# Driverless low-lift pallet truck

**Who needs it and why**
- Warehouses and factories that move laden pallets between fixed places all day, among people on foot.
- A middle-priced product; cost matters, but so does uptime.
- 300 trucks a year.

**Load and work**
- Carries 1,400 kg, load centre 600 mm from the fork heel.
- Takes EUR pallets (1,200 × 800 × 144 mm) from the short end. Openings are 100 mm high and 227.5 mm wide, on each side of a 145 mm centre block.
- Lifts a standing pallet at least 90 mm off the floor, with the full lift within 4 s.
- Pallet and load stand up to 1,600 mm tall and must not blind the navigation.
- Travels at 1.5 m/s on main routes, climbs short 5% ramps and stops within 10 mm of its target.
- Works six hours between charges in mixed duty, and charges unattended.

**Size and mass**
- At most 1,700 mm long, 1,100 mm wide and 2,300 mm high.
- Turns within a 1,200 mm radius.
- At most 450 kg.

**Environment and safety**
- Dry indoor concrete, with dips up to 15 mm deep.
- ISO 3691-4 for driverless trucks.
- It must stop safely when power fails, laden or empty.
- One person with a hand tool can free a dead truck for pushing.

**Making it**
- The maker has a general fabrication and machine shop with welding, moulding, forming, coating and assembly. Its suppliers cover castings, forgings, extrusions, plastics, springs, gears, hydraulics, drives, batteries, sensors and circuit boards.

The designer's answer:

## What the pallet and the load dictate

The payload weighs 13.7 kN. The forks must enter a 100 mm opening, so their tops lie at 85 mm when lowered. A 120 mm stroke takes them to 205 mm and raises the pallet by 105 mm.

A truck that balances the load ahead of its wheels is impossible here. With a front wheel 145 mm ahead of the heel, the load's moment is 1,400 × 0.745 = 1,043 kg m. A 450 kg truck would need its centre 2.3 m beyond that wheel. The forks therefore need their own rollers.

| Choice | Alternative at the brief's limits | Decision |
|---|---|---|
| Steering | Two fixed driven wheels turn about their own axle and drag the fork rollers sideways: 12.8 kN × 0.5 × 0.85 m = 5.4 kN m, far beyond the tyres' grip | One steered drive wheel, two sprung casters |
| Lift | A screw needs gearmotor and brake near the load line, where 78 mm is free between bulkhead and drive motor | A 55 mm ram there; its pump stands in a side bay |
| Fork linkage | A pull bar needs its crank pin below the arm pivot: 31 − 30.6 mm puts it at the floor | Push bars above the pivot |

## Rollers that go down as the forks go up

One ram lifts the fork frame. Links anchored to the chassis turn a rocker at each heel, push a bar along each fork and swing a roller arm down. Equal 34 mm cranks keep the forks level within about 2 mm at both ends of the stroke.

- **Rollers.** Raised, the bogies stand 705 mm behind the heel and carry about 6.4 kN per fork, or 3.2 kN per roller.
- **Bars.** Lowered is their worst case: 6.0 kN × 140 / 30.6 = 27.5 kN. The 25 mm C45 bar has 13 mm thread reliefs: 27,500 / 133 mm² = 207 MPa, against a yield of 305 when normalised. Euler buckling lies near three times the load, before allowing for those necks.
- **Pivots.** The crank pins' bushes see 27,500 / (2 × 16 × 20) = 43 MPa against a swinging rating of 120. They need no grease.
- **Forks.** Each is a 6 mm top on two 12 mm sides. With the load spread evenly, the part beyond the pivot gives 5.97 N/mm × 532² / 2 = 845 N m. At the pivot hole, a section modulus of about 11,000 mm³ gives 77 MPa, against a yield of 355. The welds' fatigue life is still to be worked out.

The ram lifts payload, forks and linkage: about 1,535 × 9.81 = 15.1 kN before friction. Its 45 mm bore gives about 19.8 kN at 12.5 MPa. At 3.3 l/min it rises at 35 mm/s, so the stroke takes 3.5 s. A check valve holds the load, a regulator limits lowering speed, and a burst valve sits in the ram's port.

Guide rollers 295 mm apart keep the frame upright. The lower ones carry an estimated 4.6 kN each on the ramp.

## Keeping one tyre on the floor

The 230 mm wheel turns at 125 rpm for 1.5 m/s. Through 22:1 the motor runs at 2,750 of its 2,800 rpm. Its 5.4 N m gives about 115 N m at the wheel, with 290 at peak. The laden ramp asks (5% + 2% rolling) × 1,805 kg × 9.81 × 0.115 m = 143 N m, which is overload for a short time.

Steering has 1.27 × 215 × 0.88 = 240 N m. Scrubbing a standing tyre under about 4.1 kN takes 4,100 × 0.8 × 0.07 / 4 = 57 N m, even at a high friction of 0.8. A quarter turn lasts about 1.1 s.

The drive carrier is screwed to two 40 mm rods, which slide in the chassis. Each spring is compressed by 47 mm at 23.7 N/mm, so the pair presses with 2.2 kN. In a 15 mm dip they still give 1.5 kN, plus the drive unit's weight. The rod housings float on their screws until the rods align them, so no seat for the rods' bushes is bored in the welded chassis.

## Stopping both 405 kg and 1,805 kg

A brake for the laden truck would pitch the empty one. With its estimated centre 151 mm behind the wheel and 488 mm up, the empty truck tips at 9.81 × 151 / 488 = 3.0 m/s².

The spring brake therefore has stages of 5 and 9 N m. Together they give 2,690 N at the tyre, a little under 1.5 m/s² laden. With a light load, a pressure switch on the ram's line delays the second stage by 0.8 s, also without power. Skids 25 mm above the floor are the last catch.

To free a dead truck, someone removes the magnetic hatch and turns one screw 16 times with a 6 mm key.

## Seeing over the load, and around the skirt

A raised 1,600 mm load reaches 1,705 mm. The lidar's window starts at 1,969 mm, on a post. Two scanners watch from the front corners. Each fork tip has a sprung bumper, a safety switch and a photoelectric sensor.

## What 300 a year allows

| Family | Material | Process and its demands |
|---|---|---|
| Chassis and fork plates | S355, mostly 6–12 mm | Laser-cut and welded; fits cut after welding |
| Hubs, sleeves, post | S355 tube | Sawn or turned; hubs and tip sleeves reamed after welding |
| Bar eyes and heads | S355 flat bar | Milled; sawn and drilled |
| Pivot pins, axles, guide rods | 42CrMo4 | Turned and ground; pivot pins hardened |
| Ram barrel, piston, gland | S355, C45, cast iron | Turned; barrel honed, stem ground and chromed |
| Steering pinion | 16MnCr5 | Hobbed and case-hardened |
| Steel covers and guards | DC01, 2–3 mm | Laser-cut and folded |
| Front cover and wings | ABS, 3.3 and 3 mm | Vacuum-formed and trimmed; cheap moulds for large faces |
| Hatch | ABS, 2.2 mm | Injection-moulded, because magnet pockets stand inside it |
| Tip bumpers | 6063-T6 | Milled from flat bar |
| Charging block and contacts | Phenolic laminate, copper | Milled; laser-cut, with brazed studs |

Motors, gearboxes, slewing ring, wheels, brake, power pack, battery, sensors and controls are bought. Two circuit boards are our own.

## Leads that do not twist

The traction motor stands on the carrier, above the slewing ring, so steering twists no cable. Ram barrel and pump both stand on the chassis, so the pressure hose stays still. Fork-tip leads run under 7 mm side ducts, then cross the lift in loose bows.

## Putting it together, and taking it apart

Chassis and fork frame are welded and coated first. Linkage and rollers go into the forks. The ram is screwed to the chassis, which is then lowered over the complete drive unit. The forks enter from behind, and shims under the guide rollers take up weld scatter. Power pack, electrics, panels, battery, post and front cover follow. Half a turn of a bar's eye shifts that fork's rollers by 1 × 140 / 30.6 = 4.6 mm, the finest step for levelling the tips. With the raised forks propped, a worn load roller comes out after driving two spring pins from its axle.

## Verdict against the brief

- **Payload 1,400 kg:** missed. At the drive's rated torque the static sums above stay below yields and ratings, but the drive's peak and a power-fail stop with the forks first overload the guide rollers, which must be larger; their peak load and a proof load are then to be tested.
- **Pallet entry:** met. Forks span 554 mm over the ducts, with at least 23 mm free at each side and 15 mm above.
- **Lift and time:** met, 105 mm against 90 and 3.5 s against 4.
- **Tall load:** met, 1,705 against 1,969 mm.
- **Size:** met, 1,517 × 964 × 2,021 mm within 1,700 × 1,100 × 2,300.
- **Turning radius:** met, about 1,075 mm against 1,200, about the rollers with the wheel at 90°.
- **Mass:** met on an estimate of 405 kg against 450; to be weighed.
- **Speed:** met with the body ahead. Forks first it is held to 0.3 m/s, because braking unloads the tyre and the load hides the way.
- **Ramp:** torque met in short overload, 143 N m of the 290 at peak; grip to be tested.
- **Dips:** met by the drive wheel, 18 mm of droop against 15. Not shown for lowered forks: with the rollers in such a dip, their lugs' rear ends keep 15 − 15 × 798 / 903 = 1.7 mm, and the arm plates behind them less, from which levelling error and tyre wear have yet to be taken.
- **Six hours:** to be tested. 51.2 V × 40 Ah allows 340 W on average.
- **Power-fail stops:** missed. Laden and with the forks first, such a stop puts up to 6.6 kN on guide rollers rated at 5.2. It is to be tested with the larger rollers, and the other stops as well.
- **10 mm stop, unattended charging and ISO 3691-4:** to be tested.
- **Freeing a dead truck:** provided; pushing effort to be tested.
- **300 a year:** processes suit it. **Cost:** not costed; to be worked out before release. **Uptime:** not shown; the life of the wearing parts is to be tested.

I accept some tight spots. Lowered forks clear the floor by only 15 mm, so the truck travels with them raised at least 15 mm more, except into and out of a pallet. Skirt and lower band must have their edges broken by hand.

One I do not accept: at the drive's peak a guide roller may briefly see 6.2 kN against a rating of 5.2. A power-fail stop with the forks first pushes the chassis the same way, with 2,690 N at the tyre where the drive's peak gives 290 / 0.115 = 2,520 N. That makes up to 6.2 × 2,690 / 2,520 = 6.6 kN, before the shock of the closing brake. Before release the truck needs larger guide rollers and rails, rated above that load and its shock. The shock has to be worked out, and so has the room for them beside the pump shelf and the leads. The model still has the smaller rollers and rails.

design.py (build123d, millimetres) builds the pieces and their assembly, and ends with product, the parts list, where each made piece names the folder of its shop programs. Its other words: bodies: what moves as one, the first standing still; joins: how the copies of a body hold; joints: a tree, each at 0 in the pose drawn; stops: copies that meet at the end of a range; loops: pins that close a linkage; couples: gears, screws, belts and cables; followers: pushed along until they touch; rolls: how it runs on the floor; springs: their two ends; cables: drawn only; order: each copy with the way it comes from, and how far; show: about six seconds of the product at work; along: threaded on before the wire is fixed; carries: the load of its use; yearly: how many are made in a year; spec: the ratings, loads, sizes and flows of such a product; drives: what moves each axis; tools: tool points with their payload; unit: two parts of one bought reducer or screw. Part 1 of 5:

FILE: design.py
"""Driverless low-lift pallet truck, 1400 kg. +x is the front, x = 0 the fork heel, z = 0 the floor.
A pair's first copy is on the right (-y), its second on the left."""

import functools
import math

from build123d import *


SIDES = (-1, 1)
THICK, MEDIUM, THIN = 12, 8, 3  # steel plate and sheet
CUT_PLAY = 0.3  # a laser-cut hole over the round piece that goes into it
RUN_PLAY = 0.05  # off a shaft that turns or slides
PRESS = 0.04  # on a pin or bush that is pressed in
PILOT_PLAY = 0.03  # off a pilot that centres a motor or gear case
DOWEL_D, DOWEL_SEAT = 6, 5.97  # ISO 2338 m6, in a hole that is reamed tight
LEAD = 0.5  # lead-in chamfer
EDGE_BREAK = 0.3  # on the cut edges that a hand meets; where the mill or the tumbler makes it, it is not drawn
PITCH = {3: 0.5, 4: 0.7, 5: 0.8, 6: 1, 8: 1.25, 10: 1.5, 12: 1.75, 16: 2}
CLEAR = {3: 3.4, 4: 4.5, 5: 5.5, 6: 6.6, 8: 9, 10: 11, 12: 13.5, 16: 17.5}
SINK = 2.24  # ISO 10642 head over thread
CLINCH_HOLE = 6.4  # for an M5 self-clinching nut

# Body
HALF, BACK, NOSE = 395, 19, 288
FRONT_R, FRONT_TURN, CORNER_R = 936, 23, 20
FRONT_X = NOSE - FRONT_R
TOP = 1305
SKIRT_T, SKIRT_Z = 6, (42, 205)
SCAN_SLOT_Z, SCAN_SLOT_FROM, SCAN_SLOT_BACK = (62, 102), 8, 45
EDGE_DEPTH, EDGE_Z, EDGE_TURN = 26, (42, 62), 24.6
EDGE_LEAD_TURN, EDGE_LEAD_R = 14.5, 910
BACK_T, BACK_HALF, BACK_FLANGE = 3, 388, 30
FRAME_X = BACK + BACK_T
BACK_OPENING, BACK_NOTCH = (282, 735), (58, 840)  # half width and top
BACK_SCREW_Z, SIDE_SCREW_Y, SIDE_SCREW_Z = (880, 995, 1110), 370, (540, 780, 1020, 1260)
SIDE_FRONT, SIDE_NOSE, SIDE_FLANGE = 177, 187, 40
SIDE_LIP, SIDE_POST, SIDE_POST_TOP, SIDE_POST_SCREW_Z, KEY_HOLE = 34, (8, 30), 430, (240, 410), 10
STRIP_T, STRIP_FRONT, STRIP_SCREW_X, STRIP_SCREW_Y = 2, 62, 36, (120, 336)

# Front cover
DECK_SLOPE, BROW_SLOPE = 31, 55
DECK_X, DECK_REAR, KNEE_X = 55, 59, 205
KNEE_Z = TOP - (KNEE_X - DECK_X) * math.tan(math.radians(DECK_SLOPE))
KNEE_R, CREASE_R = 40, 22
FASCIA_WALL, WING_WALL, GLUE = 3.3, 3.0, 0.2
COVER_Z = SKIRT_Z[1] + 1
FASCIA_FOOT, FASCIA_HIP, FASCIA_WAIST = (383, 228), (105, 428), (149, 1030)
FASCIA_VIA = ((228, 320), (116, 730), (249, 1118))
FASCIA_TIP, FASCIA_END, HIP_R, WAIST_R = (383, 1206), (HALF, 1221), 70, 40
DECK_OPENING_Y, DECK_OPENING_Z, DECK_STEP = 358, (1223, 1295), (95, 1274)
POST_NOTCH = (64, 1284)
STRIP_LIGHT_Z, STRIP_LIGHT_W, ROUND_LIGHT_Z, ROUND_LIGHT_D = (510, 902), 42, 980, 56
DIMPLE_AT, DIMPLE_D, DIMPLE_DEPTH, DIMPLE_R = 82, 64, 6, 8
WING_EDGE = ((345, COVER_Z), (85, 395), (85, 1070), (249, 1132), (330, 1172), (386, 1206))
WING_DRAFT = 3
HATCH_HALF, HATCH_Z, HATCH_HIGH, HATCH_SCREW_TURN, HATCH_SCREW_Z = 134, (268, 337), 8, 5.5, 292
HATCH_WALL, HATCH_DRAFT, MAGNET_POCKET = 2.2, 2, 11.2
PANEL_T, PANEL_END, PANEL_HALF, PANEL_NOTCH = 2, 166, 370, (44, 68)
PANEL_TONGUE_X, PANEL_TONGUE_Z = 26, TOP - STRIP_T - BACK_T
SCREEN_AT, SCREEN, SCREEN_BODY, SCREEN_SCREW = (82, -194), (104, 160), (94, 150, 26), 45
CLAMP_T = 1.5
DECK_STOPS, SELECTORS, RESET_AT, SERVICE_AT = ((52, -318), (52, 318)), ((117, 121), (117, 188), (117, 255)), (44, 250), (117, 322)
LEGEND, LEGEND_OFFSET = (48, 30, 1), 9
BUTTON_HOLE = 22.5  # IEC 60947-5-1, 22 mm
STOP_COLLAR = (56, 8)
DIFFUSER_T, LIGHT_SPACER, LIGHT_SCREW_Z = 12, 4, (540, 706, 872, ROUND_LIGHT_Z)
LIGHT_BOARD = (510, 36, 1.6)
LIGHT_BOARD_Z, LIGHT_PLUG_Z, LIGHT_TAP = 760, 522, 7.5
DOME_AT, DOME_D, DOME_BASE = (62, 1240), 64, 14
RATING_AT, RATING_PLATE = (90, 1080), (120, 110, 0.8)
ISOLATOR_AT, ISOLATOR_BODY = (115, 820), (46, 44)
CHARGE_AT, CHARGE_BLOCK, CONTACT_T, CONTACT_SUNK = (100, 505), (134, 96, 14), 6, 3
CHARGE_R, CONTACT_R, CONTACT_PLAY = 10, 4, 0.3
LONG_CONTACT, SHORT_CONTACT, CONTACT_PITCH = (112, 22), (48, 22), (37, 30)
LONG_SCREW, SHORT_SCREW, CONTACT_AIR = 40, 17, 22
STUD_D, STUD_L, STUD_SPIGOT, STUD_TAP, BRAZE_GAP, LUG_T, LUG_L = 12, 26, 8, 14, 0.1, 2.5, 28

# Corner scanners
SCAN_X, SCAN_Y, SCAN_BODY, SCAN_Z = 109, 440, (76, 78), (102, 148)
SCAN_SCREW, SCAN_SCREW_Z, SCAN_PLUG_X, SCAN_PLUG_HOLE = 28, 122, -10, 20  # an angled M12 plug
HOOD_T, HOOD_TOP, HOOD_OUT, HOOD_HALVES = 2, 152, 482, (78, 53)
TRAY_Z, TRAY_T, TRAY_HALVES = 48, 5, (68, 47)

# Chassis
WEB_Y = FORK_Y = 190
WEB_IN, WEB_OUT = WEB_Y - THICK / 2, WEB_Y + THICK / 2
WEB_LEG, WEB_TOP_FRONT, SKID_Z, SKID_L = 205, 150, 25, 25
CASTER_Z, BRIDGE_Z, SHELF_Z, HEAD_Z = 144, 440, 715, 1138
CASTER_PLATE_IN, GUSSET_X, GUSSET_TOP, GUSSET_LUG, RIB_DEPTH, BRIDGE_FRONT = 246, 114, 317, 18, 135, 200
CASTER_AT, CASTER_BOLTS, CASTER_TRAIL, CASTER_WHEEL = (118, 303), (105, 80), 25, (100, 40)
CASTER_TRAVEL, CASTER_POST_Y, CASTER_EYE, CASTER_CROWN_Z, CASTER_SPRING_WIRE = 8, 36, (26, 16), 122, 4
SCAN_CABLE_HOLE, GROMMET_D, PLATE_GROMMET_D = (SCAN_X + SCAN_PLUG_X, 368), 16, 22
EYE_BOLT_AT = (76, 140)
RAIL, RAIL_X, RAIL_Z = (65, 30, 6), 56.5, (255, 715)  # mast profile for 52.5 combined bearings
TIE_T, TIE_H = 6, 24
PUMP_AT, PUMP_BOLTS, TANK_D, PRESSURE_SWITCH = (138, 306), 42, 96, (72, -32, 44)
BATTERY, BATTERY_X, BATTERY_EAR, BATTERY_PLUG = (168, 228, 348), 88, (238, 134), (46, 22, 200)
GEAR_T, GEAR_X, GEAR_Z, GEAR_OUT, GEAR_SCREW_X, GEAR_SCREW_Z = 4, 30, (745, 1180), 385, 58, (790, 950, 1110)

# Drive unit
STEER_X, WHEEL_D, WHEEL_W = 145, 230, 70
AXLE_Z = WHEEL_D / 2
WHEEL_BOLT_R, WHEEL_FACE_Y = 42, (10, 22)
HELICAL, BEVEL, COUNTER_Y = (11, 47), (12, 62), 58
CASE_FLANGE_Z, RING_Z, RING_H, RING_STEP = 250, 262, 22, 4
RING_SPLIT_R, RING_BORE_R, RING_BOLT_R, CARRIER_BOLT_R, RING_TAP = 96, 68, 108, 82, 16
RACE_DOWEL_SEAT, RACE_SLOT = DOWEL_D + 0.02, (8, 12)  # the slot's length and depth
RING_BOLT_ANGLES = (22.5, 157.5, 202.5, 247.5, 292.5, 337.5)
MODULE, RING_TEETH, PINION_TEETH, BACKLASH, PINION_W = 2, 123, 20, 0.12, 21
PINION_ANGLE, SERVO_RATIO, ANGLE_GEAR_TEETH_ON, ANGLE_GEAR_W, ANGLE_ENCODER_H = 58, 35, -40, 10, 62
CARRIER_Z = RING_Z + RING_H + RING_STEP
CARRIER_TOP = CARRIER_Z + THICK
MOTOR_D, MOTOR_H, MOTOR_BOLT_R, MOTOR_PILOT, MOTOR_SHAFT, FLANGE_T = 110, 220, 65, 95, 19, 10  # 110 servo flange
BRAKE_D, BRAKE_STAGE_H, BRAKE_BOLT_R, ENCODER_BOLT_R = 110, 45, 47, 34
BRAKE_H, BRAKE_STAGES = 2 * BRAKE_STAGE_H, (0, BRAKE_STAGE_H)
YOKE_Z, YOKE_R, YOKE_PIN, YOKE_PAD, YOKE_SCREW_Z = 80, (57, 61), 8, 67, (62, 80)  # from the brake's foot and axis
RELEASE_Z, RELEASE_W, RELEASE_SCREW_L, RELEASE_HOLE_Z, RELEASE_TILT = 315, 20, 40, 320, 4.2
RELEASE_TRAVEL = BRAKE_D / 2 + RELEASE_SCREW_L - YOKE_PAD - MEDIUM
RELEASE_TURN = 360 * RELEASE_TRAVEL / PITCH[8]
SERVO_SQUARE, SERVO_BOLT_R, SERVO_PILOT, SERVO_SHAFT = 60, 35, 50, 14  # 400 W servo flange
SERVO_GEAR_SQUARE, SERVO_GEAR_BOLT_R, SERVO_GEAR_PILOT, SERVO_GEAR_SHAFT, SERVO_GEAR_H = 80, 45, 60, 20, 115
SERVO_KEY, MOTOR_KEY, PINION_KEY = (5, 9.3), (6, 12.3), (6, 12.8)  # DIN 6885: width, and the keyway's top from the axis
ROD_Y, ROD_D, ROD_PLAY, ROD_BUSH, ROD_HOLE, ROD_WASHER, SLEEVE_D, SLEEVE_WALL = 145, 40, 0.15, 44, 43, (17.5, 56, 5), 50, 4.5
HOUSING_R, HOUSING_BOLT, HOUSING_TURN, HOUSING_HOLE, HOUSING_WASHER = (28, 14), 40, 20, 12, (10.5, 20, 2)
DROOP, BUMP, BUFFER_H, BUFFER_GRIP = 18, 2, 6, 1  # the drive wheel's stroke into a dip, and up to its buffers, which are stretched onto the rods
ROD_TAP = (16, 30)  # thread and depth, at both ends
ROD_Z, SLEEVE_TOP = (CARRIER_TOP, SHELF_Z + 2 * THICK + DROOP), BRIDGE_Z - BUMP - BUFFER_H
ZERO_ANGLE, ZERO_GAP, ZERO_GROOVE = 320, 1, (18, 3, 120)  # the groove's width, depth and arc
SEAT_Z, SEAT_T, JACK_X, JACK_L, JACK_EAR = CARRIER_TOP + 6, 6, 30, 40, 13  # the jack screws set the springs' seats from 6 lower to 12 higher
DRIVE_SPRING = dict(wire=8, outer=68, active_coils=8, free_length=175, fitted_length=BRIDGE_Z - SEAT_Z - SEAT_T)

# Ram
LIFT, RAM_X = 120, 48
BARREL_D, BARREL_BORE, BARREL_Z, BARREL_FLOOR, BARREL_H, BARREL_TAP, VENT_D, RAM_DOWEL_Y = 55, 45, 30, 34, 207, 16, 3, -18
GLAND_THREAD, GLAND_PITCH, GLAND_IN, GLAND_NOSE, GLAND_H = 50, 1.5, 15, 12, 20
STEM_D, PISTON_BOSS, PISTON_L, PISTON_H, PISTON_PLAY, PISTON_FLATS = 30, (20, 2), 25, 205, 0.4, (24, 10)
PISTON_SEAL, PISTON_GUIDE = (37, 6, 12), (42, 15, 20.6)  # groove diameter, from and to
WIPER, WIPER_MOUTH = (38, 12, 17), 35.5  # ISO 6195 type A
PORT_Z, PORT_D, PORT_CORE, PORT_PITCH, PORT_DEPTH, OIL_WAY = 15, 13.16, 11.8, 1.337, 10, (5, 11.5)  # G1/4
PORT_FACE, PORT_SEAL, FITTING_STUD, FITTING_L = (23, 24), (13.7, 20.6, 2), 10, 22  # the spot face: diameter, and distance from the axis
VALVE_Y, VALVE_L = PORT_FACE[1] + PORT_SEAL[2], 38
FITTING_Y = VALVE_Y + VALVE_L + PORT_SEAL[2]
RAM_Z = BRIDGE_Z + THICK
BALL_SEAT, THRUST_WASHER, PISTON_WASHER = (17, 30, 9.5), (18, 32, 1.5), (17, 30, 3)
SHOULDER, SHOULDER_HOLE = (16, 30), 19  # ISO 7379; the piston's top floats 1.5 each way in the bracket
WAVE_H = SHOULDER[1] - BALL_SEAT[2] - THRUST_WASHER[2] - THICK - PISTON_WASHER[2]  # the wave washer's fitted height
PISTON_TOP = RAM_Z + BARREL_FLOOR + PISTON_H
RAM_TOP = PISTON_TOP + BALL_SEAT[2] + THRUST_WASHER[2]

# Forks: 1150 x 540 for a EUR pallet's 100 x 227.5 pockets
FORK_L, FORK_W, FORK_TOP, FORK_TOP_T, FORK_BOTTOM, FORK_EDGE_R = 1150, 160, 85, 6, 27, 3
LOAD_CENTRE = 600  # from the heel, for a pallet 1200 long
FORK_UNDER, FORK_IN = FORK_TOP - FORK_TOP_T, FORK_W / 2 - THICK
TIP_BOTTOM, TIP_TAPER, LUG_HALVES, LUG_BOTTOM = 38, 230, (85, 40), 15
WINDOW_X, WINDOW_W, WINDOW_R = (-841, -606), 116, 26
DUCT, DUCT_Z, DUCT_L, DUCT_SCREW_X, DUCT_SCREW_UP, DUCT_GROOVE = (7, 27), 59, 1020, (-60, -360, -660, -960), 7, (5.4, 9, -6.5)
DUCT_SLOT_X, DUCT_SLOT, DUCT_HOLE = -996, (30, 12), 14
BULKHEAD_SHOULDER = 470
BULKHEAD_NECK, BULKHEAD_TOP = (310, 530), 850
BRACKET, BRACKET_RIB_Y = (68, 100), 44
GUIDE_Y, GUIDE_X, GUIDE_Z, GUIDE_ROLLER_Z = 228, 102, (225, 610), (270, 565)  # the ribs' inner face, and their front edge beside the rails
GUIDE_WINDOW, GUIDE_FLANGE, GUIDE_SCREWS, RIB_CABLE_Z = 54, (50, 90, 10), (30, 70), 180
GUIDE_SHIM, GUIDE_SHIM_W = 1.5, 64  # the shims' middle thickness, and their width
GUIDE_SEAT = THICK + GUIDE_SHIM
SWITCH_L, SWITCH_X, SWITCH_Y, SWITCH_Z = 50, GUIDE_X + 2, GUIDE_Y + THICK / 2, (GUIDE_Z[0] + 5, GUIDE_Z[1] + LIFT - 2)
LOAD_SENSOR_AT = (104, 104)  # level with a EUR pallet's cross board, whether it stands on the floor or on the forks
BUMPER, BUMPER_R, BUMPER_Z, BUMPER_TRAVEL = (40, 25), 16, 62, 25
BUMPER_X = -FORK_L - BUMPER_TRAVEL - BUMPER[1]
BUMPER_WEB, BUMPER_POCKET, BUMPER_EYE = 6, 18, 20
TIP_PIN_Y, TIP_PIN_D, TIP_PLAY, TIP_TAP, TIP_SLEEVE, TIP_BUSH, TIP_STRAP = 52, 10, 0.06, 12, (16, 90), (12, 10), (120, 16, 4)
TIP_SWITCH_Y, TIP_SWITCH_GAP, TIP_TAB_X, TIP_TAB = 24, 3, -1090, (28, 31)
TIP_GAP, STRAP_X = -FORK_L - BUMPER_X - BUMPER_WEB, TIP_SLEEVE[1] - FORK_L
TIP_SPRING = dict(wire=1.2, outer=16, active_coils=8, free_length=54, fitted_length=TIP_GAP)

# Lift linkage, as (x, z)
ARM_PIVOT, ROCKER_PIVOT, ANCHOR = (-618, 31), (46, 93), (155, 235)
ARM_REACH, LEVER = (-140, 9), (137, 23)
CRANK_R, ARM_CRANK_ANGLE, ROCKER_CRANK_ANGLE = 34, 26, 30
BIG_PIN, SMALL_PIN, BIG_BUSH, SMALL_BUSH, HUB_D, ARM_HUB_D, BOSS_D = 20, 16, 23, 18, 32, 30, 25
PIN_HEAD, PIN_RIM, PIN_END, PIN_FLOAT, PIN_SEAT, BUSH_L = 3, 3, 3, 0.3, 0.03, 20
CLIP_GROOVE, PIN_WASHER = (12, 1.35), (9, 28, 3)  # DIN 6799 and DIN 440
LEVER_T, LINK_T = 10, 8
EYE_W, EYE_H, EYE_L, BAR_D, BAR_THREAD, BAR_IN, JAM_NUT_H, BAR_RELIEF = 2 * BUSH_L, 26, 66, 25, 16, 20, 8, 4
EYE_NECK, EYE_NECK_R = (6, 31), 21  # from and to; the rocker's hub passes here
HEAD_BAR = (70, 25)  # flat bar
HEAD_L = HEAD_BAR[0] - HEAD_BAR[1] / 2
CRANK_Y = EYE_W / 2 + 0.5 + LEVER_T / 2
CRANK_W = 2 * CRANK_Y + LEVER_T
CHEEK_Y = GUIDE_Y + THICK / 2 - FORK_Y
CHEEKS_W, ROCKER_HUB_L = 2 * CHEEK_Y + THICK, 2 * CHEEK_Y - THICK - 2
LINK_Y = EYE_W / 2 - LINK_T / 2
ROLLER_D, ROLLER_CORE_D, ROLLER_W, ROLLER_PITCH, SHIM = 80, 60, 70, 100, 1
ROLLER_BEARING, BEARING_GRIP = (20, 47, 14), 0.015  # 6204, in an N7 seat
BOGIE_SWING, BOGIE_STOP_R = (-10, 70), 17
TANDEM_T, TANDEM_H, AXLE_PLAY, AXLE_PIN = 10, 38, 0.03, (4, 36)
TANDEM_Y = ROLLER_W / 2 + SHIM + TANDEM_T / 2
ARM_Y = TANDEM_Y + TANDEM_T / 2 + 0.5 + LEVER_T / 2
ARM_W, HEAD_W, ARM_HUB_L, ARM_SPAN = 2 * ARM_Y + LEVER_T, 2 * ARM_Y - LEVER_T - 1, 2 * ARM_Y - LEVER_T, 2 * FORK_IN - 1
ARM_BOSS_L, ARM_HUB_WALL, ARM_BEVEL = (ARM_SPAN - ARM_W) / 2, 4, 2.5

# Post and head
POST, POST_R, POST_Z = (60, 120, 4), 8, (HEAD_Z + 2 * THICK, 1840)
POST_X = FRAME_X + POST[0] / 2
FOOT, FOOT_BOLT_X, FOOT_BOLT_Y, FOOT_DOWEL = (104, 200), (42, 106), 82, (74, 86)
CAP_TOP = POST_Z[1] + MEDIUM
GUARD_X, GUARD_TOP_X, GUARD_HALF, GUARD_TOP, GUARD_LIP, GUARD_R = (-3, 166), (14, 152), 97, 1966, 60, 8
GUARD_SLOTS, GUARD_SLOT, GUARD_SLOT_Z = (5, 22), (56, 8, 58), 1922
LIDAR_X, LIDAR_Z, LIDAR_BODY, LIDAR_HEAD, LIDAR_BOLT = 85, 1905, (106, 64), (68, 48), 40
LEVEL_T, LEVEL_STUDS, LEVEL_STUD_L, POST_CABLE_D = 6, ((45, -70), (45, 70), (152, 0)), 75, 30
SPOT_AT, SPOT_TILT, SPOT_HALF, SPOT_SCREW = (178, 1807), 28, 41, (138, 22)
CAMERA_AT, CAMERA_TILT, CAMERA_HALF, CAMERA_BRACKET_Z, CAMERA_SCREW_Y = (128, 1718), 35, 48, (1704, 1732), 26
ANTENNA_AT, ANTENNA_WING, ANTENNA_WING_T = (42, 105, 1457), (38, 76), 5
SPOT_LEAD_Z, ANTENNA_LEAD_Z, ANTENNA_GROMMET_D = 1822, 1428, 12

# Bought units on the two gear plates, as y, z, width, height, depth and sockets
CONTACTOR = (46, 56, 60, "in out coil tap feed")
POWER_GEAR = {"Traction drive": (-295, 1110, 150, 96, 55, "minus plus link motor logic encoder stop bus chain"), "Steering drive": (-295, 1005, 120, 64, 40, "link chain zero motor"),
              "Main contactor": (-240, 915, *CONTACTOR), "Pump contactor": (-297, 915, *CONTACTOR), "Charge contactor": (-354, 915, *CONTACTOR),
              "Fuse holder": (-295, 838, 110, 26, 30, "charge out in"), "Minus bar": (-295, 782, 110, 20, 22, "drive charge pump tap in"),
              "Control fuse": (-371, 1005, 26, 40, 30, "out in"), "Pump fuse": (-371, 825, 26, 40, 30, "in out")}
LOGIC_GEAR = {"Navigation computer": (295, 1110, 150, 96, 55, "speaker camera screen drives board network supply battery"),
              "Converter": (345, 998, 62, 76, 40, "safety board switch computer plus minus drives lidar"),
              "Safety controller": (262, 998, 92, 76, 70, "right_tip right_eye left_tip left_eye edge speed angle valve right_scanner left_scanner pump main drives network supply reset stops brake"),
              "Wireless switch": (285, 790, 130, 50, 35, "right_antenna left_antenna lidar safety computer service supply"), "Brake buffer": (368, 788, 32, 60, 44, "coil switch")}
EAR, EAR_T, SOCKET_PITCH, SOCKET = 12, 3, 18, (14, 12, 10)
IO_AT, IO_BOARD, IO_HOLES, IO_SPACER = (297, 888), (140, 90, 1.6), (130, 80), 10
IO_INPUTS, IO_OUTPUTS = ("low", "high", "load", "selector_1", "selector_2", "selector_3"), ("light", "fan", "right_dome", "spot", "left_dome")
IO_PLUGS = {**{name: (16 * k - 48, -37) for k, name in enumerate(IO_INPUTS)}, **{name: (16 * k - 32, 37) for k, name in enumerate(IO_OUTPUTS)}, "supply": (59, 20), "bus": (-61, -15)}
FAN_AT, FAN_BOLTS, SPEAKER_AT, SPEAKER_BOLTS, SPEAKER_FLANGE = (0, 1040), 71.5, (120, 1040), 50, 10


def polar(r, degrees, centre=(0, 0)):
    return centre[0] + r * math.cos(math.radians(degrees)), centre[1] + r * math.sin(math.radians(degrees))


def plus(a, b):
    return tuple(u + v for u, v in zip(a, b))


def minus(a, b):
    return tuple(u - v for u, v in zip(a, b))


def slope_plane(x, z, degrees):
    """A face that falls toward the front: its x runs down the slope, its y is the truck's."""
    c, s = polar(1, degrees)
    return Plane((x, 0, z), x_dir=(c, 0, -s), z_dir=(s, 0, c))


def front_x(radius, y):
    return FRONT_X + math.sqrt(radius**2 - y**2)


X, Y, Z = Vector(1, 0, 0), Vector(0, 1, 0), Vector(0, 0, 1)
DECK, BROW = slope_plane(DECK_X, TOP, DECK_SLOPE), slope_plane(KNEE_X, KNEE_Z, BROW_SLOPE)
PANEL = DECK.offset(-FASCIA_WALL - GLUE)
PANEL_BEND = (PANEL.origin.Z - PANEL_TONGUE_Z) / polar(1, DECK_SLOPE)[1] + 2 * PANEL_T * math.tan(math.radians(DECK_SLOPE / 2))
STRIP_SCREWS = [(STRIP_SCREW_X, s * y) for s in SIDES for y in STRIP_SCREW_Y]
SIDE_SCREWS, SIDE_POST_SCREWS = ([(s * SIDE_SCREW_Y, z) for s in SIDES for z in heights] for heights in (SIDE_SCREW_Z, SIDE_POST_SCREW_Z))
WEB_FRONT = front_x(FRONT_R - FASCIA_WALL - TIE_T, WEB_OUT)
EDGE_LEAD = polar(EDGE_LEAD_R, EDGE_LEAD_TURN, (FRONT_X, 0))
ARM_CRANK, ROCKER_CRANK = polar(CRANK_R, 90 - ARM_CRANK_ANGLE), polar(CRANK_R, ROCKER_CRANK_ANGLE - 90)
BOGIE, BAR_TIP, BAR_HEEL, LEVER_END = plus(ARM_PIVOT, ARM_REACH), plus(ARM_PIVOT, ARM_CRANK), plus(ROCKER_PIVOT, ROCKER_CRANK), plus(ROCKER_PIVOT, LEVER)
LINK_L, BAR_CENTRES = math.dist(LEVER_END, ANCHOR), math.dist(BAR_TIP, BAR_HEEL)
BAR_L = BAR_CENTRES - EYE_L - HEAD_L + 2 * BAR_IN
ANGLE_GEAR_ANGLE = PINION_ANGLE + ANGLE_GEAR_TEETH_ON * 360 / RING_TEETH
PINION, ANGLE_GEAR = (polar(MODULE * (RING_TEETH + PINION_TEETH) / 2, angle) for angle in (PINION_ANGLE, ANGLE_GEAR_ANGLE))
ZERO_SWITCH = polar(RING_BOLT_R, ZERO_ANGLE)
RODS, RACE_DOWELS = [(STEER_X, s * ROD_Y) for s in SIDES], [(s * CARRIER_BOLT_R, 0) for s in SIDES]
HOUSING_BOLTS = [polar(u * HOUSING_BOLT, s * HOUSING_TURN, rod) for s, rod in zip(SIDES, RODS) for u in SIDES]
JACKS = [(u * JACK_X, s * ROD_Y) for s in SIDES for u in SIDES]
CARRIER_BOLTS = [polar(CARRIER_BOLT_R, 22.5 + 45 * k) for k in range(8)]
RING_BOLTS = [polar(RING_BOLT_R, a) for a in RING_BOLT_ANGLES]
WHEEL_BOLTS = [polar(WHEEL_BOLT_R, 90 + 72 * k) for k in range(5)]
MOTOR_BOLTS = [polar(MOTOR_BOLT_R, 45 + 90 * k) for k in range(4)]
BRAKE_BOLTS = [polar(BRAKE_BOLT_R, 90 + 120 * k) for k in range(3)]
ENCODER_BOLTS = [(0, s * ENCODER_BOLT_R) for s in SIDES]
SERVO_GEAR_BOLTS, SERVO_BOLTS = ([polar(r, first + 90 * k) for k in range(4)] for r, first in ((SERVO_GEAR_BOLT_R, 45), (SERVO_BOLT_R, 0)))
FOOT_BOLTS, FOOT_DOWELS = [(x, s * FOOT_BOLT_Y) for s in SIDES for x in FOOT_BOLT_X], [(FOOT_DOWEL[0], s * FOOT_DOWEL[1]) for s in SIDES]
LONG_CONTACTS, SHORT_CONTACTS = [(0, s * CONTACT_PITCH[1]) for s in SIDES], [(s * CONTACT_PITCH[0], 0) for s in SIDES]
CONTACT_SCREWS = [(u + s * half, v) for places, half in ((LONG_CONTACTS, LONG_SCREW), (SHORT_CONTACTS, SHORT_SCREW)) for u, v in places for s in SIDES]
CONTACTS = LONG_CONTACTS + SHORT_CONTACTS
CHARGE_SCREWS = [(0, s * 8) for s in SIDES]


def corners(w, h, centre=(0, 0)):
    return [(centre[0] + a * w / 2, centre[1] + b * h / 2) for a in SIDES for b in SIDES]


def gear_screws(y, z, w, h, depth, names):
    return [(y + s * (w / 2 - 8), z + s * (h + EAR) / 2) for s in SIDES]


def gear_sockets(y, z, w, h, depth, names):
    """A unit's sockets stand in rows from its lower edge."""
    names = names.split()
    columns = min(len(names), w // SOCKET_PITCH)
    return {name: (y + (k % columns + 0.5) * w / columns - w / 2, z - h / 2 + 10 + SOCKET_PITCH * (k // columns)) for k, name in enumerate(names)}


def at(point, out=Z, across=None):
    """A place whose z points out of the work."""
    return Plane(point, x_dir=across or (Y if abs(Vector(out).X) > 0.99 else X - Vector(out) * Vector(out).X), z_dir=out).location


def on_front(radius, degrees, z):
    """A place on the curved front, facing out."""
    return at((*polar(radius, degrees, (FRONT_X, 0)), z), polar(1, degrees), Z)


# Features

UP, DOWN = (Align.CENTER, Align.CENTER, Align.MIN), (Align.CENTER, Align.CENTER, Align.MAX)
POINT = math.tan(math.radians(31))  # a 118 degree drill point's height over its radius


def disc(d, z0, z1, places=((0, 0),), mode=Mode.ADD):
    with Locations(*[(x, y, z0) for x, y in places]):
        Cylinder(d / 2, z1 - z0, align=UP, mode=mode)


def block(x, y, z, mode=Mode.ADD):
    with Locations((x[0], y[0], z[0])):
        Box(x[1] - x[0], y[1] - y[0], z[1] - z[0], align=Align.MIN, mode=mode)


def holes(d, depth, places):
    with Locations(*places):
        Cylinder(d / 2, depth, align=DOWN, mode=Mode.SUBTRACT)


def circles(d, points):
    with Locations(*points):
        Circle(d / 2, mode=Mode.SUBTRACT)


def turned(profile):
    """A body of revolution about z, from (r, z) corners."""
    return Solid.revolve(Face(Wire.make_polygon([(r, 0, z) for r, z in profile])), 360, Axis.Z)


def cut_turned(profile, places):
    with Locations(*places):
        add(turned(profile), mode=Mode.SUBTRACT)


def reamed(d, depth, places):
    """A through fit with a lead-in at both mouths."""
    r = d / 2
    cut_turned([(0, 0), (r + LEAD, 0), (r, -LEAD), (r, LEAD - depth), (r + LEAD, -depth), (0, -depth)], places)


def bored(d, depth, places):
    """A through fit with a lead-in on top."""
    r = d / 2
    cut_turned([(0, 0), (r + LEAD, 0), (r, -LEAD), (r, -depth), (0, -depth)], places)


def keyway(key, z0, z1, mode=Mode.SUBTRACT):
    """On the +x side; added, it is the key."""
    width, top = key
    block((0, top - 0.2 * (mode == Mode.ADD)), (-width / 2, width / 2), (z0, z1), mode)


def tapped(d, depth, places):
    """A blind thread, drilled three pitches deeper."""
    core, floor = (d - PITCH[d]) / 2, depth + 3 * PITCH[d]
    cut_turned([(0, 0), (d / 2, 0), (d / 2, -depth), (core, -depth), (core, -floor), (0, -floor - core * POINT)], places)


def countersunk(d, depth, places):
    head, r = SINK * d / 2, CLEAR[d] / 2
    cut_turned([(0, 0), (head, 0), (r, r - head), (r, -depth), (0, -depth)], places)


def lever(*eyes):
    """The outline round eyes (centre, radius), which are given anticlockwise."""
    spans = []
    for (a, ra), (b, rb) in zip(eyes, eyes[1:] + eyes[:1]):
        way = math.degrees(math.atan2(b[1] - a[1], b[0] - a[0]) - math.acos((ra - rb) / math.dist(a, b)))
        spans += [polar(ra, way, a), polar(rb, way, b)]
    with BuildSketch(mode=Mode.PRIVATE) as outline:
        Polygon(*spans, align=None)
        for centre, r in eyes:
            with Locations(centre):
                Circle(r)
    return outline.sketch


def flange(a, b, out, toward, t, r, leg, angle=90):
    """A bend on the sheet's edge a-b, which lies in its inner face; leg counts from the bend's end."""
    plane = Plane(a, x_dir=out, z_dir=Vector(out).cross(toward))
    with BuildSketch(plane, mode=Mode.PRIVATE) as section:
        with Locations((0, r)):
            Circle(r + t)
            Circle(r, mode=Mode.SUBTRACT)
            Polygon((0, 0), *(polar(2 * (r + t), k * angle / 2 - 90) for k in range(3)), align=None, mode=Mode.INTERSECT)
        with Locations(Location(polar(r, angle - 90, (0, r)), angle)):
            Rectangle(leg, t, align=(Align.MIN, Align.MAX))
    return Solid.extrude(section.sketch.face(), Vector(b) - Vector(a))


def plan(radius, half, corner, back, draft=0):
    """The body's outline from above: an arc, a short straight, a corner and the side."""
    end = polar(radius, FRONT_TURN, (FRONT_X, 0))
    lean, tangent = math.tan(math.radians(draft)), math.tan(math.radians(FRONT_TURN))
    y = (half - (end[0] - back + end[1] * tangent) * lean) / (1 - tangent * lean)
    apex = (end[0] - (y - end[1]) * tangent, y)
    with BuildSketch(mode=Mode.PRIVATE) as outline:
        with BuildLine():
            ThreePointArc((end[0], -end[1]), (FRONT_X + radius, 0), end)
            Polyline(end, apex, (back, half), (back, -half), (apex[0], -y), (end[0], -end[1]))
        make_face()
        fillet([v for v in outline.vertices() if abs(v.X - apex[0]) < 0.01], corner)
    return outline.sketch


def gear_outline(teeth, phase=0):
    """Involute teeth at 20 degrees, the first one at phase."""
    pitch_r = MODULE * teeth / 2
    base, tip, root = pitch_r * math.cos(math.radians(20)), pitch_r + MODULE, pitch_r - 1.25 * MODULE
    involute = lambda r: math.tan(a := math.acos(min(base / r, 1))) - a
    half = lambda r: math.degrees((math.pi * MODULE / 2 - BACKLASH) / (2 * pitch_r) + involute(pitch_r) - involute(r))
    low, edges = max(base, root), []
    for k in range(teeth):
        mid = phase + 360 * k / teeth
        for s in SIDES:
            edges.append(Edge.make_three_point_arc(*(polar(r, mid + s * half(r)) for r in (low, pitch_r, tip))))
            if low > root:
                edges.append(Edge.make_line(polar(root, mid + s * half(low)), polar(low, mid + s * half(low))))
        edges.append(Edge.make_line(polar(tip, mid - half(tip)), polar(tip, mid + half(tip))))
        edges.append(Edge.make_line(polar(root, mid + half(low)), polar(root, mid + 360 / teeth - half(low))))
    return Face(Wire(edges))


# Front cover: vacuum-formed ABS, trimmed on the router


@functools.cache
def cover_body(inset, half, bottom, rear):
    """Deck, brow and curved front as one solid, inset from the outside, with the stop button's dimple."""
    deck, brow = DECK.offset(-inset), BROW.offset(-inset)
    with BuildPart() as body:
        with BuildSketch(Plane.XZ) as side:
            with Locations((0, bottom - 20)):
                Rectangle(NOSE + 20, TOP + 100 - bottom, align=Align.MIN)
            for plane, slope in ((deck, DECK_SLOPE), (brow, BROW_SLOPE)):
                with Locations(Location((plane.origin.X, plane.origin.Z), -slope)):
                    Rectangle(1000, 400, align=(Align.CENTER, Align.MIN), mode=Mode.SUBTRACT)
            fillet(side.vertices().sort_by_distance((KNEE_X, KNEE_Z, 0))[0], KNEE_R - inset)
        extrude(amount=HALF + 60, both=True)
        with Locations((FRONT_X, 0, TOP / 2)):
            Cylinder(FRONT_R - inset, 2 * TOP, rotation=(0, 0, 180), mode=Mode.INTERSECT)
        fillet([e for e in body.edges() if e.geom_type not in (GeomType.LINE, GeomType.CIRCLE)], CREASE_R - inset)
        block((rear, NOSE + 1), (-half, half), (bottom, TOP + 100), Mode.INTERSECT)
        floor = DIMPLE_D / 2 + inset * math.tan(math.radians(22.5))
        cut_turned([(0, 1), (floor + DIMPLE_DEPTH + 1, 1), (floor, -DIMPLE_DEPTH), (0, -DIMPLE_DEPTH)], [brow.location * Pos(DIMPLE_AT, 0)])
        for radius, blend in ((floor, DIMPLE_R + inset), (floor + DIMPLE_DEPTH, DIMPLE_R - inset)):
            fillet([e for e in body.edges().filter_by(GeomType.CIRCLE) if abs(e.radius - radius) < 0.01], blend)
    return body.part


def fascia_scallop():
    """What is trimmed off the left side to leave the hourglass, as (y, z)."""
    out, foot = HALF + 40, (FASCIA_FOOT[0], SKIRT_Z[1] - 20)
    beyond = plus(FASCIA_END, minus(FASCIA_END, FASCIA_TIP))
    with BuildSketch(mode=Mode.PRIVATE) as scallop:
        with BuildLine():
            for a, via, b in zip((FASCIA_FOOT, FASCIA_HIP, FASCIA_WAIST), FASCIA_VIA, (FASCIA_HIP, FASCIA_WAIST, FASCIA_TIP)):
                ThreePointArc(a, via, b)
            Polyline(FASCIA_TIP, beyond, (out, beyond[1]), (out, foot[1]), foot, FASCIA_FOOT)
        make_face()
        for corner, radius in ((FASCIA_HIP, HIP_R), (FASCIA_WAIST, WAIST_R)):
            fillet(scallop.vertices().sort_by_distance((*corner, 0))[0], radius)
    return scallop.sketch


def fascia_windows():
    """Deck opening, post notch, light strip and round light, as (y, z)."""
    (low, high), (step_y, step_z) = DECK_OPENING_Z, DECK_STEP
    with BuildSketch(mode=Mode.PRIVATE) as windows:
        half = [(DECK_OPENING_Y, low), (DECK_OPENING_Y, high), (step_y, high), (step_y, step_z)]
        Polygon(*half, *[(-y, z) for y, z in reversed(half)], align=None)
        fillet(windows.vertices().group_by(Axis.Y)[0], 22)
        fillet([v for v in windows.vertices() if v.Y > step_z - 1], 9)
        with Locations((0, POST_NOTCH[1])):
            RectangleRounded(2 * POST_NOTCH[0], 40, 9, align=(Align.CENTER, Align.MIN))
        with Locations((0, sum(STRIP_LIGHT_Z) / 2)):
            SlotOverall(STRIP_LIGHT_Z[1] - STRIP_LIGHT_Z[0], STRIP_LIGHT_W, rotation=90)
        with Locations((0, ROUND_LIGHT_Z)):
            Circle(ROUND_LIGHT_D / 2)
    return windows.sketch


def make_fascia():
    with BuildPart() as fascia:
        add(cover_body(0, HALF, COVER_Z, DECK_REAR))
        add(cover_body(FASCIA_WALL, HALF + 20, SKIRT_Z[1] - 20, DECK_REAR - 20), mode=Mode.SUBTRACT)
        with BuildSketch(Plane.YZ):
            add(fascia_scallop())
            mirror(about=Plane.YZ)
            add(fascia_windows())
        extrude(amount=NOSE + 1, mode=Mode.SUBTRACT)
        holes(BUTTON_HOLE, 20, [BROW.location * Pos(DIMPLE_AT, 0)])
        holes(CLEAR[5], 10, [on_front(FRONT_R + 1, s * HATCH_SCREW_TURN, HATCH_SCREW_Z) for s in SIDES])
        holes(BUTTON_HOLE, 10, [on_front(FRONT_R + 1, 0, RELEASE_HOLE_Z)])  # for the brake release's key
    return fascia.part


def wing_plan(inset):
    return plan(FRONT_R - FASCIA_WALL - GLUE - inset, HALF + 20 * math.tan(math.radians(WING_DRAFT)) - inset, CORNER_R - inset, SIDE_FRONT + 1 - 20, WING_DRAFT)


def make_left_wing():
    """The white panel; its inner edge laps behind the fascia."""
    with BuildPart() as wing:
        with BuildSketch():
            add(wing_plan(0))
            add(wing_plan(WING_WALL), mode=Mode.SUBTRACT)
        extrude(amount=TOP)
        with BuildSketch(Plane.YZ.offset(SIDE_FRONT + 1)):
            Polygon((HALF + 5, WING_EDGE[0][1]), (HALF + 5, WING_EDGE[-1][1]), *reversed(WING_EDGE), align=None)
        extrude(amount=NOSE, mode=Mode.INTERSECT)
    return wing.part


def make_right_wing():
    with BuildPart() as wing:
        add(mirror(make_left_wing(), Plane.XZ, mode=Mode.PRIVATE))
    return wing.part


def behind_front(radius):
    """All that lies behind an arc about the front's centre."""
    return Solid.make_cylinder(radius, TOP, Plane((FRONT_X, 0, 0), x_dir=-X))


def hatch_body(inset):
    (low, high), half = HATCH_Z, HATCH_HALF
    with BuildPart(mode=Mode.PRIVATE) as body:
        with BuildSketch(Plane.YZ.offset(NOSE - 10)) as face:
            Polygon((-half, high), (-half, low + 14), (-80, low), (80, low), (half, low + 14), (half, high), align=None)
            fillet(face.vertices().group_by(Axis.Y)[0], 120)
            fillet([v for v in face.vertices() if abs(v.X) > half - 1], 14)
            if inset:
                offset(amount=-inset)
        extrude(amount=25, dir=X, taper=HATCH_DRAFT)
        add(behind_front(FRONT_R + HATCH_HIGH - inset), mode=Mode.INTERSECT)
        fillet(body.faces().sort_by(Axis.X)[-1].edges(), 3.2 - inset)
    return body.part


def make_hatch():
    """Hides the brake release and the front cover's screws, and holds to their heads by two magnets."""
    with BuildPart() as hatch:
        add(hatch_body(0))
        add(hatch_body(HATCH_WALL), mode=Mode.SUBTRACT)
        with Locations(*[at(on_front(FRONT_R + HATCH_HIGH - 1, s * HATCH_SCREW_TURN, HATCH_SCREW_Z).position - 0.3 * s * Y, X) for s in SIDES]):
            r, lean = MAGNET_POCKET / 2, 0.1
            add(turned([(r, 0), (r + 1.3, 0), (r + 1.3 - lean, -6), (r + lean, -6)]))
        add(behind_front(FRONT_R + 0.1), mode=Mode.SUBTRACT)
    return hatch.part


def make_control_panel():
    """Its two level tongues slide under the back sheet's flanges, and hold the front cover's top."""
    t = PANEL_T
    leg = PANEL.from_local_coords((PANEL_BEND, 0, -2 * t)).X - PANEL_TONGUE_X
    with BuildPart() as panel:
        with BuildSketch() as outline:
            with Locations((PANEL_BEND, 0)):
                Rectangle(PANEL_END - PANEL_BEND, 2 * PANEL_HALF, align=(Align.MIN, Align.CENTER))
            fillet(outline.vertices().group_by(Axis.X)[-1], 15)
            RectangleRounded(2 * PANEL_NOTCH[0], 2 * PANEL_NOTCH[1], 6, mode=Mode.SUBTRACT)
            with Locations(SCREEN_AT):
                RectangleRounded(SCREEN_BODY[0] + 1, SCREEN_BODY[1] + 1, 2, mode=Mode.SUBTRACT)
            circles(BUTTON_HOLE, [*DECK_STOPS, *SELECTORS, RESET_AT, SERVICE_AT])
        extrude(amount=-t)
        for s in SIDES:
            add(flange((PANEL_BEND, s * PANEL_NOTCH[1], -t), (PANEL_BEND, s * PANEL_HALF, -t), -X, -Z, t, t, leg, DECK_SLOPE))
        holes(CLINCH_HOLE, t + 2, [PANEL.location.inverse() * Pos(x, y, PANEL_TONGUE_Z + 1) for x, y in STRIP_SCREWS])
    return panel.part


def make_screen_clamp():
    t, half, floor = CLAMP_T, SCREEN_BODY[1] / 2 + 2, -SCREEN_BODY[2]
    with BuildPart() as clamp:
        with BuildSketch(Plane.XY.offset(floor)):
            Rectangle(30, 2 * half)
            circles(CLEAR[4], [(0, s * SCREEN_SCREW) for s in SIDES])
        extrude(amount=-t)
        for s in SIDES:
            add(flange((-15, s * half, floor), (15, s * half, floor), s * Y, Z, t, t, -floor - t - PANEL_T))
    return clamp.part


def make_strip_diffuser():
    with BuildPart() as diffuser:
        with BuildSketch():
            SlotOverall(STRIP_LIGHT_Z[1] - STRIP_LIGHT_Z[0] - GLUE, STRIP_LIGHT_W - GLUE)
        extrude(amount=DIFFUSER_T)
        tapped(3, LIGHT_TAP, [at((z - sum(STRIP_LIGHT_Z) / 2, 0, 0), -Z) for z in LIGHT_SCREW_Z[:3]])
    return diffuser.part


def make_round_diffuser():
    with BuildPart() as diffuser:
        disc(ROUND_LIGHT_D - GLUE, 0, DIFFUSER_T)
        tapped(3, LIGHT_TAP, [at((0, 0, 0), -Z)])
    return diffuser.part


def make_light_board():
    with BuildPart() as board:
        with BuildSketch():
            Rectangle(*LIGHT_BOARD[:2])
            circles(3.2, [(z - LIGHT_BOARD_Z, 0) for z in LIGHT_SCREW_Z])
        extrude(amount=LIGHT_BOARD[2])
    return board.part


# Steel covers


def band(low, high):
    """A strip that is rolled in the middle and folded back at both corners."""
    with BuildPart(mode=Mode.PRIVATE) as strip:
        with BuildSketch(Plane.XY.offset(low)):
            add(plan(FRONT_R, HALF, CORNER_R, BACK))
            add(plan(FRONT_R - SKIRT_T, HALF - SKIRT_T, CORNER_R - SKIRT_T, BACK - 1), mode=Mode.SUBTRACT)
        extrude(amount=high - low)
    return strip.part


def make_skirt(edge=EDGE_BREAK):
    """The scanners look through the gaps between its three feet. Its cut edges are broken."""
    with BuildPart() as skirt:
        add(band(SCAN_SLOT_Z[0], SKIRT_Z[1]))
        with BuildSketch(Plane.XY.offset(SCAN_SLOT_Z[0])):
            inner, outer = (polar(FRONT_R + d, SCAN_SLOT_FROM, (FRONT_X, 0)) for d in (-20, 20))
            Polygon(inner, outer, (outer[0], HALF + 5), (SCAN_SLOT_BACK, HALF + 5), (SCAN_SLOT_BACK, inner[1]), align=None)
            mirror(about=Plane.XZ)
        extrude(amount=SCAN_SLOT_Z[1] - SCAN_SLOT_Z[0], mode=Mode.SUBTRACT)
        if edge:
            cuts = [face for face in skirt.faces() if min(e.length for e in face.edges()) < SKIRT_T + 1]
            chamfer([e for face in cuts for e in face.edges() if e.length > SKIRT_T + 1], edge)
        for s in SIDES:
            holes(CLEAR[5], SKIRT_T, [at((SCAN_X + u * SCAN_SCREW, s * HALF, SCAN_SCREW_Z), s * Y) for u in SIDES])
            holes(SCAN_PLUG_HOLE, SKIRT_T, [at((SCAN_X + SCAN_PLUG_X, s * HALF, SCAN_SCREW_Z), s * Y)])
    return skirt.part


def make_lower_band(edge=EDGE_BREAK):
    """Carries the safety edge. Its upper and lower edges are broken."""
    with BuildPart() as lower:
        add(band(SKIRT_Z[0], SCAN_SLOT_Z[0]))
        if edge:
            chamfer(lower.edges().filter_by(Plane.XY), edge)
        holes(8, SKIRT_T + 2, [on_front(FRONT_R + 1, EDGE_LEAD_TURN, sum(EDGE_Z) / 2)])
    return lower.part

def make_scanner_hood():
    """Its origin is on the skirt's face, at the hood's top; y points outward."""
    t, bend = HOOD_T, 2 * HOOD_T
    deep, leg = HOOD_OUT - HALF - bend, HOOD_TOP - SCAN_SLOT_Z[1] - bend
    root, tip = (half - bend for half in HOOD_HALVES)
    with BuildPart() as hood:
        with BuildSketch():
            Polygon((-root, bend), (root, bend), (tip, deep), (-tip, deep), align=None)
        extrude(amount=-t)
        add(flange((-tip, deep, -t), (tip, deep, -t), Y, -Z, t, t, leg))
        add(flange((-tip, bend, -t), (tip, bend, -t), -Y, -Z, t, t, leg))
        for s in SIDES:
            add(flange((s * root, bend, -t), (s * tip, deep, -t), Vector(s * (deep - bend), root - tip).normalized(), -Z, t, t, leg))
        holes(CLEAR[5], t, [at((s * SCAN_SCREW, t, SCAN_SCREW_Z - HOOD_TOP), Y) for s in SIDES])
        with BuildSketch(Plane.XZ):
            with Locations((0, SCAN_SCREW_Z - HOOD_TOP)):
                SlotCenterToCenter(-2 * SCAN_PLUG_X, SCAN_PLUG_HOLE)
        extrude(amount=-t, mode=Mode.SUBTRACT)
    return hood.part


def make_scanner_tray():
    (root, tip), deep = TRAY_HALVES, HOOD_OUT - HALF
    with BuildPart() as tray:
        with BuildSketch() as outline:
            Polygon((-root, 0), (root, 0), (tip, deep), (-tip, deep), align=None)
            fillet(outline.vertices().group_by(Axis.Y)[-1], 5)
        extrude(amount=TRAY_T)
    return tray.part


def side_panel_blank():
    """The left side, a channel: its top edge carries the deck, its flange lies inside the back sheet, and flange and lip are screwed to the chassis' posts."""
    under, top, eave = DECK.offset(-FASCIA_WALL - GLUE).origin, TOP - STRIP_T, WING_EDGE[-1][1] + 1
    start, end = FRAME_X + 2 * THIN, SIDE_FRONT - 2 * THIN
    deck_z = lambda x: under.Z - (x - under.X) * math.tan(math.radians(DECK_SLOPE))
    with BuildPart(mode=Mode.PRIVATE) as panel:
        with BuildSketch(Plane.XZ.offset(-HALF)):
            Polygon((start, SKIRT_Z[1]), (end, SKIRT_Z[1]), (end, eave), (SIDE_NOSE, eave), (SIDE_NOSE, deck_z(SIDE_NOSE)), (DECK_X, deck_z(DECK_X)), (DECK_X, top), (start, top), align=None)
            circles(BUTTON_HOLE, [DOME_AT])
        extrude(amount=THIN)
        add(flange((start, HALF - THIN, SKIRT_Z[1]), (start, HALF - THIN, top - 5), -X, -Y, THIN, THIN, SIDE_FLANGE - 2 * THIN))
        add(flange((end, HALF - THIN, SKIRT_Z[1]), (end, HALF - THIN, eave - THIN), X, -Y, THIN, THIN, SIDE_LIP - 2 * THIN))
        holes(CLINCH_HOLE, THIN, [at((FRAME_X, SIDE_SCREW_Y, z), -X) for z in SIDE_SCREW_Z])
        holes(CLEAR[6], THIN, [at((x, SIDE_SCREW_Y, z), X) for x in (FRAME_X + THIN, SIDE_FRONT) for z in SIDE_POST_SCREW_Z])  # wide, for the weldment's tolerance
    return panel.part


def make_left_side():
    with BuildPart() as panel:
        add(side_panel_blank())
        holes(BUTTON_HOLE, THIN, [at((ISOLATOR_AT[0], HALF, ISOLATOR_AT[1]), Y)])
    return panel.part


def make_right_side():
    """It carries the charging block; the contacts' studs and screws pass it with 5 mm of air."""
    with BuildPart() as panel:
        add(mirror(side_panel_blank(), Plane.XZ, mode=Mode.PRIVATE))
        with BuildSketch(Plane.XZ.offset(HALF)):
            for places, half in ((LONG_CONTACTS, LONG_SCREW), (SHORT_CONTACTS, SHORT_SCREW)):
                with Locations(*[plus(CHARGE_AT, place) for place in places]):
                    SlotCenterToCenter(2 * half, CONTACT_AIR)
        extrude(amount=-THIN, mode=Mode.SUBTRACT)
        holes(CLEAR[5], THIN, [at((CHARGE_AT[0] + u, -HALF, CHARGE_AT[1] + v), -Y) for u, v in CHARGE_SCREWS])
    return panel.part


def make_charge_block():
    w, h, t = CHARGE_BLOCK
    with BuildPart() as charge:
        with BuildSketch():
            RectangleRounded(w, h, CHARGE_R)
            circles(CLEAR[5], CONTACT_SCREWS)
            circles(STUD_D + 1, CONTACTS)
            circles(5, CHARGE_SCREWS)
        extrude(amount=t)
        with BuildSketch(Plane.XY.offset(t)):
            for places, (length, width) in ((LONG_CONTACTS, LONG_CONTACT), (SHORT_CONTACTS, SHORT_CONTACT)):
                with Locations(*places):
                    RectangleRounded(length + 2 * CONTACT_PLAY, width + 2 * CONTACT_PLAY, CONTACT_R + CONTACT_PLAY)
        extrude(amount=-CONTACT_SUNK, mode=Mode.SUBTRACT)
    return charge.part


def contact(size, screw):
    with BuildPart(mode=Mode.PRIVATE) as bar:
        with BuildSketch():
            RectangleRounded(*size, CONTACT_R)
            circles(5, [(s * screw, 0) for s in SIDES])
            circles(STUD_SPIGOT, [(0, 0)])
        extrude(amount=CONTACT_T)
    return bar.part


def make_power_contact():
    return contact(LONG_CONTACT, LONG_SCREW)


def make_pilot_contact():
    return contact(SHORT_CONTACT, SHORT_SCREW)


def make_contact_stud():
    """Silver-brazed into its contact, whose back it stands on; the lead's lug is screwed to its end, copper on copper."""
    r, spigot = STUD_D / 2, (STUD_SPIGOT - BRAZE_GAP) / 2
    with BuildPart() as stud:
        with BuildSketch(Plane.XZ):
            Polygon((0, -STUD_L), (r, -STUD_L), (r, 0), (spigot, 0), (spigot, CONTACT_T - LEAD), (spigot - LEAD, CONTACT_T), (0, CONTACT_T), align=None)
        revolve()
        tapped(6, STUD_TAP, [at((0, 0, -STUD_L), -Z)])
    return stud.part


def make_back_sheet():
    bend, top, low = 2 * BACK_T, TOP - STRIP_T, CASTER_Z + THICK
    with BuildPart() as sheet:
        with BuildSketch(Plane.YZ.offset(BACK)):
            with Locations((0, low)):
                Rectangle(2 * BACK_HALF, top - bend - low, align=(Align.CENTER, Align.MIN))
            for half, high in (BACK_OPENING, BACK_NOTCH):
                RectangleRounded(2 * half, 2 * high, 12, mode=Mode.SUBTRACT)
            circles(CLEAR[5], [(s * WEB_Y, z) for s in SIDES for z in BACK_SCREW_Z] + SIDE_SCREWS)
            circles(CLEAR[6], SIDE_POST_SCREWS)
            circles(CLEAR[4], corners(FAN_BOLTS, FAN_BOLTS, FAN_AT) + corners(SPEAKER_BOLTS, SPEAKER_BOLTS, SPEAKER_AT))
            for centre, count, length in ((FAN_AT, 7, 56), (SPEAKER_AT, 4, 36), ((-290, 1225), 6, 100), ((290, 1225), 6, 100)):
                with Locations(centre), GridLocations(1, 9, 1, count):
                    SlotOverall(length, 5, mode=Mode.SUBTRACT)
        extrude(amount=BACK_T)
        for s in SIDES:
            add(flange((FRAME_X, s * POST_NOTCH[0], top - bend), (FRAME_X, s * BACK_HALF, top - bend), Z, X, BACK_T, BACK_T, BACK_FLANGE - bend))
        holes(CLEAR[5], BACK_T, [(x, y, top) for x, y in STRIP_SCREWS])
    return sheet.part


def make_top_strip():
    """Covers the seam between the deck and the back sheet."""
    with BuildPart() as strip:
        with BuildSketch():
            with Locations((BACK, POST[1] / 2 + 1)):
                RectangleRounded(STRIP_FRONT - BACK, HALF - POST[1] / 2 - 1, 2, align=Align.MIN)
            circles(CLEAR[5], [(STRIP_SCREW_X, y) for y in STRIP_SCREW_Y])
        extrude(amount=STRIP_T / 2, both=True)
    return strip.part


# Post and head


def make_post():
    front = POST[0] / 2
    with BuildPart() as post:
        with BuildSketch():
            RectangleRounded(*POST[:2], POST_R)
            RectangleRounded(POST[0] - 2 * POST[2], POST[1] - 2 * POST[2], POST_R - POST[2], mode=Mode.SUBTRACT)
        extrude(amount=POST_Z[1] - POST_Z[0])
        holes(4, POST[2], [at((front, s * CAMERA_SCREW_Y, CAMERA_AT[1] - POST_Z[0]), X) for s in SIDES])
        holes(GROMMET_D, POST[2], [at((front, 0, z - POST_Z[0]), X) for z in (CAMERA_AT[1], SPOT_LEAD_Z)])
        holes(ANTENNA_GROMMET_D, POST[2], [at((ANTENNA_AT[0] - POST_X, s * POST[1] / 2, ANTENNA_LEAD_Z - POST_Z[0]), s * Y) for s in SIDES])
    return post.part


def make_post_foot():
    with BuildPart() as foot:
        with BuildSketch():
            with Locations((FRAME_X, 0)):
                RectangleRounded(*FOOT, 6, align=(Align.MIN, Align.CENTER))
            with Locations((POST_X + 2, 0)):
                RectangleRounded(36, 90, 10, mode=Mode.SUBTRACT)
            circles(CLEAR[10], FOOT_BOLTS)
            circles(DOWEL_D + 0.2, FOOT_DOWELS)
        extrude(amount=THICK)
    return foot.part


def make_post_cap():
    with BuildPart() as cap:
        with BuildSketch():
            with Locations((sum(GUARD_X) / 2, 0)):
                RectangleRounded(GUARD_X[1] - GUARD_X[0] - 6, 2 * GUARD_HALF - 18, 6)
            circles(POST_CABLE_D, [(POST_X, 0)])
            circles(6, LEVEL_STUDS)
            circles(5, [(SPOT_SCREW[0], s * SPOT_SCREW[1]) for s in SIDES])
        extrude(amount=MEDIUM)
    return cap.part


def make_antenna_wing():
    with BuildPart() as wing:
        with BuildSketch() as outline:
            Rectangle(*ANTENNA_WING, align=(Align.CENTER, Align.MIN))
            fillet(outline.vertices().group_by(Axis.Y)[-1], 6)
            circles(12.5, [(0, ANTENNA_AT[1] - POST[1] / 2)])
        extrude(amount=-ANTENNA_WING_T)
    return wing.part


def make_lidar_guard():
    """A U with slotted cheeks, whose lips turn in beside the lidar; its origin is on the cap."""
    t, high = THIN, GUARD_TOP - CAP_TOP
    (rear, front), (top_rear, top_front) = GUARD_X, GUARD_TOP_X
    floor, side, shoulder = GUARD_HALF - 2 * t, GUARD_HALF - t, high - GUARD_R - t
    with BuildPart() as guard:
        with BuildSketch():
            with Locations(((rear + front) / 2, 0)):
                Rectangle(front - rear, 2 * floor)
            circles(POST_CABLE_D, [(POST_X, 0)])
            circles(CLEAR[6], LEVEL_STUDS)
        extrude(amount=t)
        for s in SIDES:
            add(flange((rear, s * floor, t), (front, s * floor, t), s * Y, Z, t, t, 20))
            with BuildSketch(Plane.XZ.offset(-s * (side + t / 2))):
                Polygon((rear, 20), (front, 20), (front, 40), (top_front, shoulder), (top_rear, shoulder), (rear, 40), align=None)
                with Locations(((rear + front) / 2, GUARD_SLOT_Z - CAP_TOP - 4)), GridLocations(GUARD_SLOTS[1], 1, GUARD_SLOTS[0], 1):
                    SlotOverall(*GUARD_SLOT, mode=Mode.SUBTRACT)
            extrude(amount=t / 2, both=True)
            add(flange((top_rear, s * side, shoulder), (top_front, s * side, shoulder), Z, -s * Y, t, GUARD_R, side - GUARD_R - GUARD_LIP))
    return guard.part


def make_levelling_plate():
    with BuildPart() as plate:
        with BuildSketch() as outline:
            Polygon((26, -81), (80, -81), (163, -50), (163, 50), (80, 81), (26, 81), align=None)
            fillet(outline.vertices(), 8)
            circles(CLEAR[6], LEVEL_STUDS)
            circles(CLEAR[5], corners(2 * LIDAR_BOLT, 2 * LIDAR_BOLT, (LIDAR_X, 0)))
            circles(POST_CABLE_D, [(POST_X, 0)])
        extrude(amount=-LEVEL_T)
    return plate.part


def make_spot_bracket():
    """Its origin is under the cap."""
    t, x, eye = HOOD_T, SPOT_SCREW[0], (SPOT_AT[0], SPOT_AT[1] - POST_Z[1])
    with BuildPart() as bracket:
        with BuildSketch():
            with Locations((x, 0)):
                Rectangle(36, 2 * (SPOT_HALF - t))
            circles(CLEAR[5], [(x, s * SPOT_SCREW[1]) for s in SIDES])
        extrude(amount=-t)
        for s in SIDES:
            add(flange((x - 18, s * (SPOT_HALF - t), -t), (x + 18, s * (SPOT_HALF - t), -t), s * Y, -Z, t, t, 8))
            with BuildSketch(Plane.XZ.offset(-s * (SPOT_HALF + t / 2))):
                Polygon((x - 18, -12), polar(11, 250, eye), eye, polar(11, 50, eye), (x + 18, -12), align=None)
                with Locations(eye):
                    Circle(11)
                circles(CLEAR[5], [eye])
            extrude(amount=t / 2, both=True)
    return bracket.part
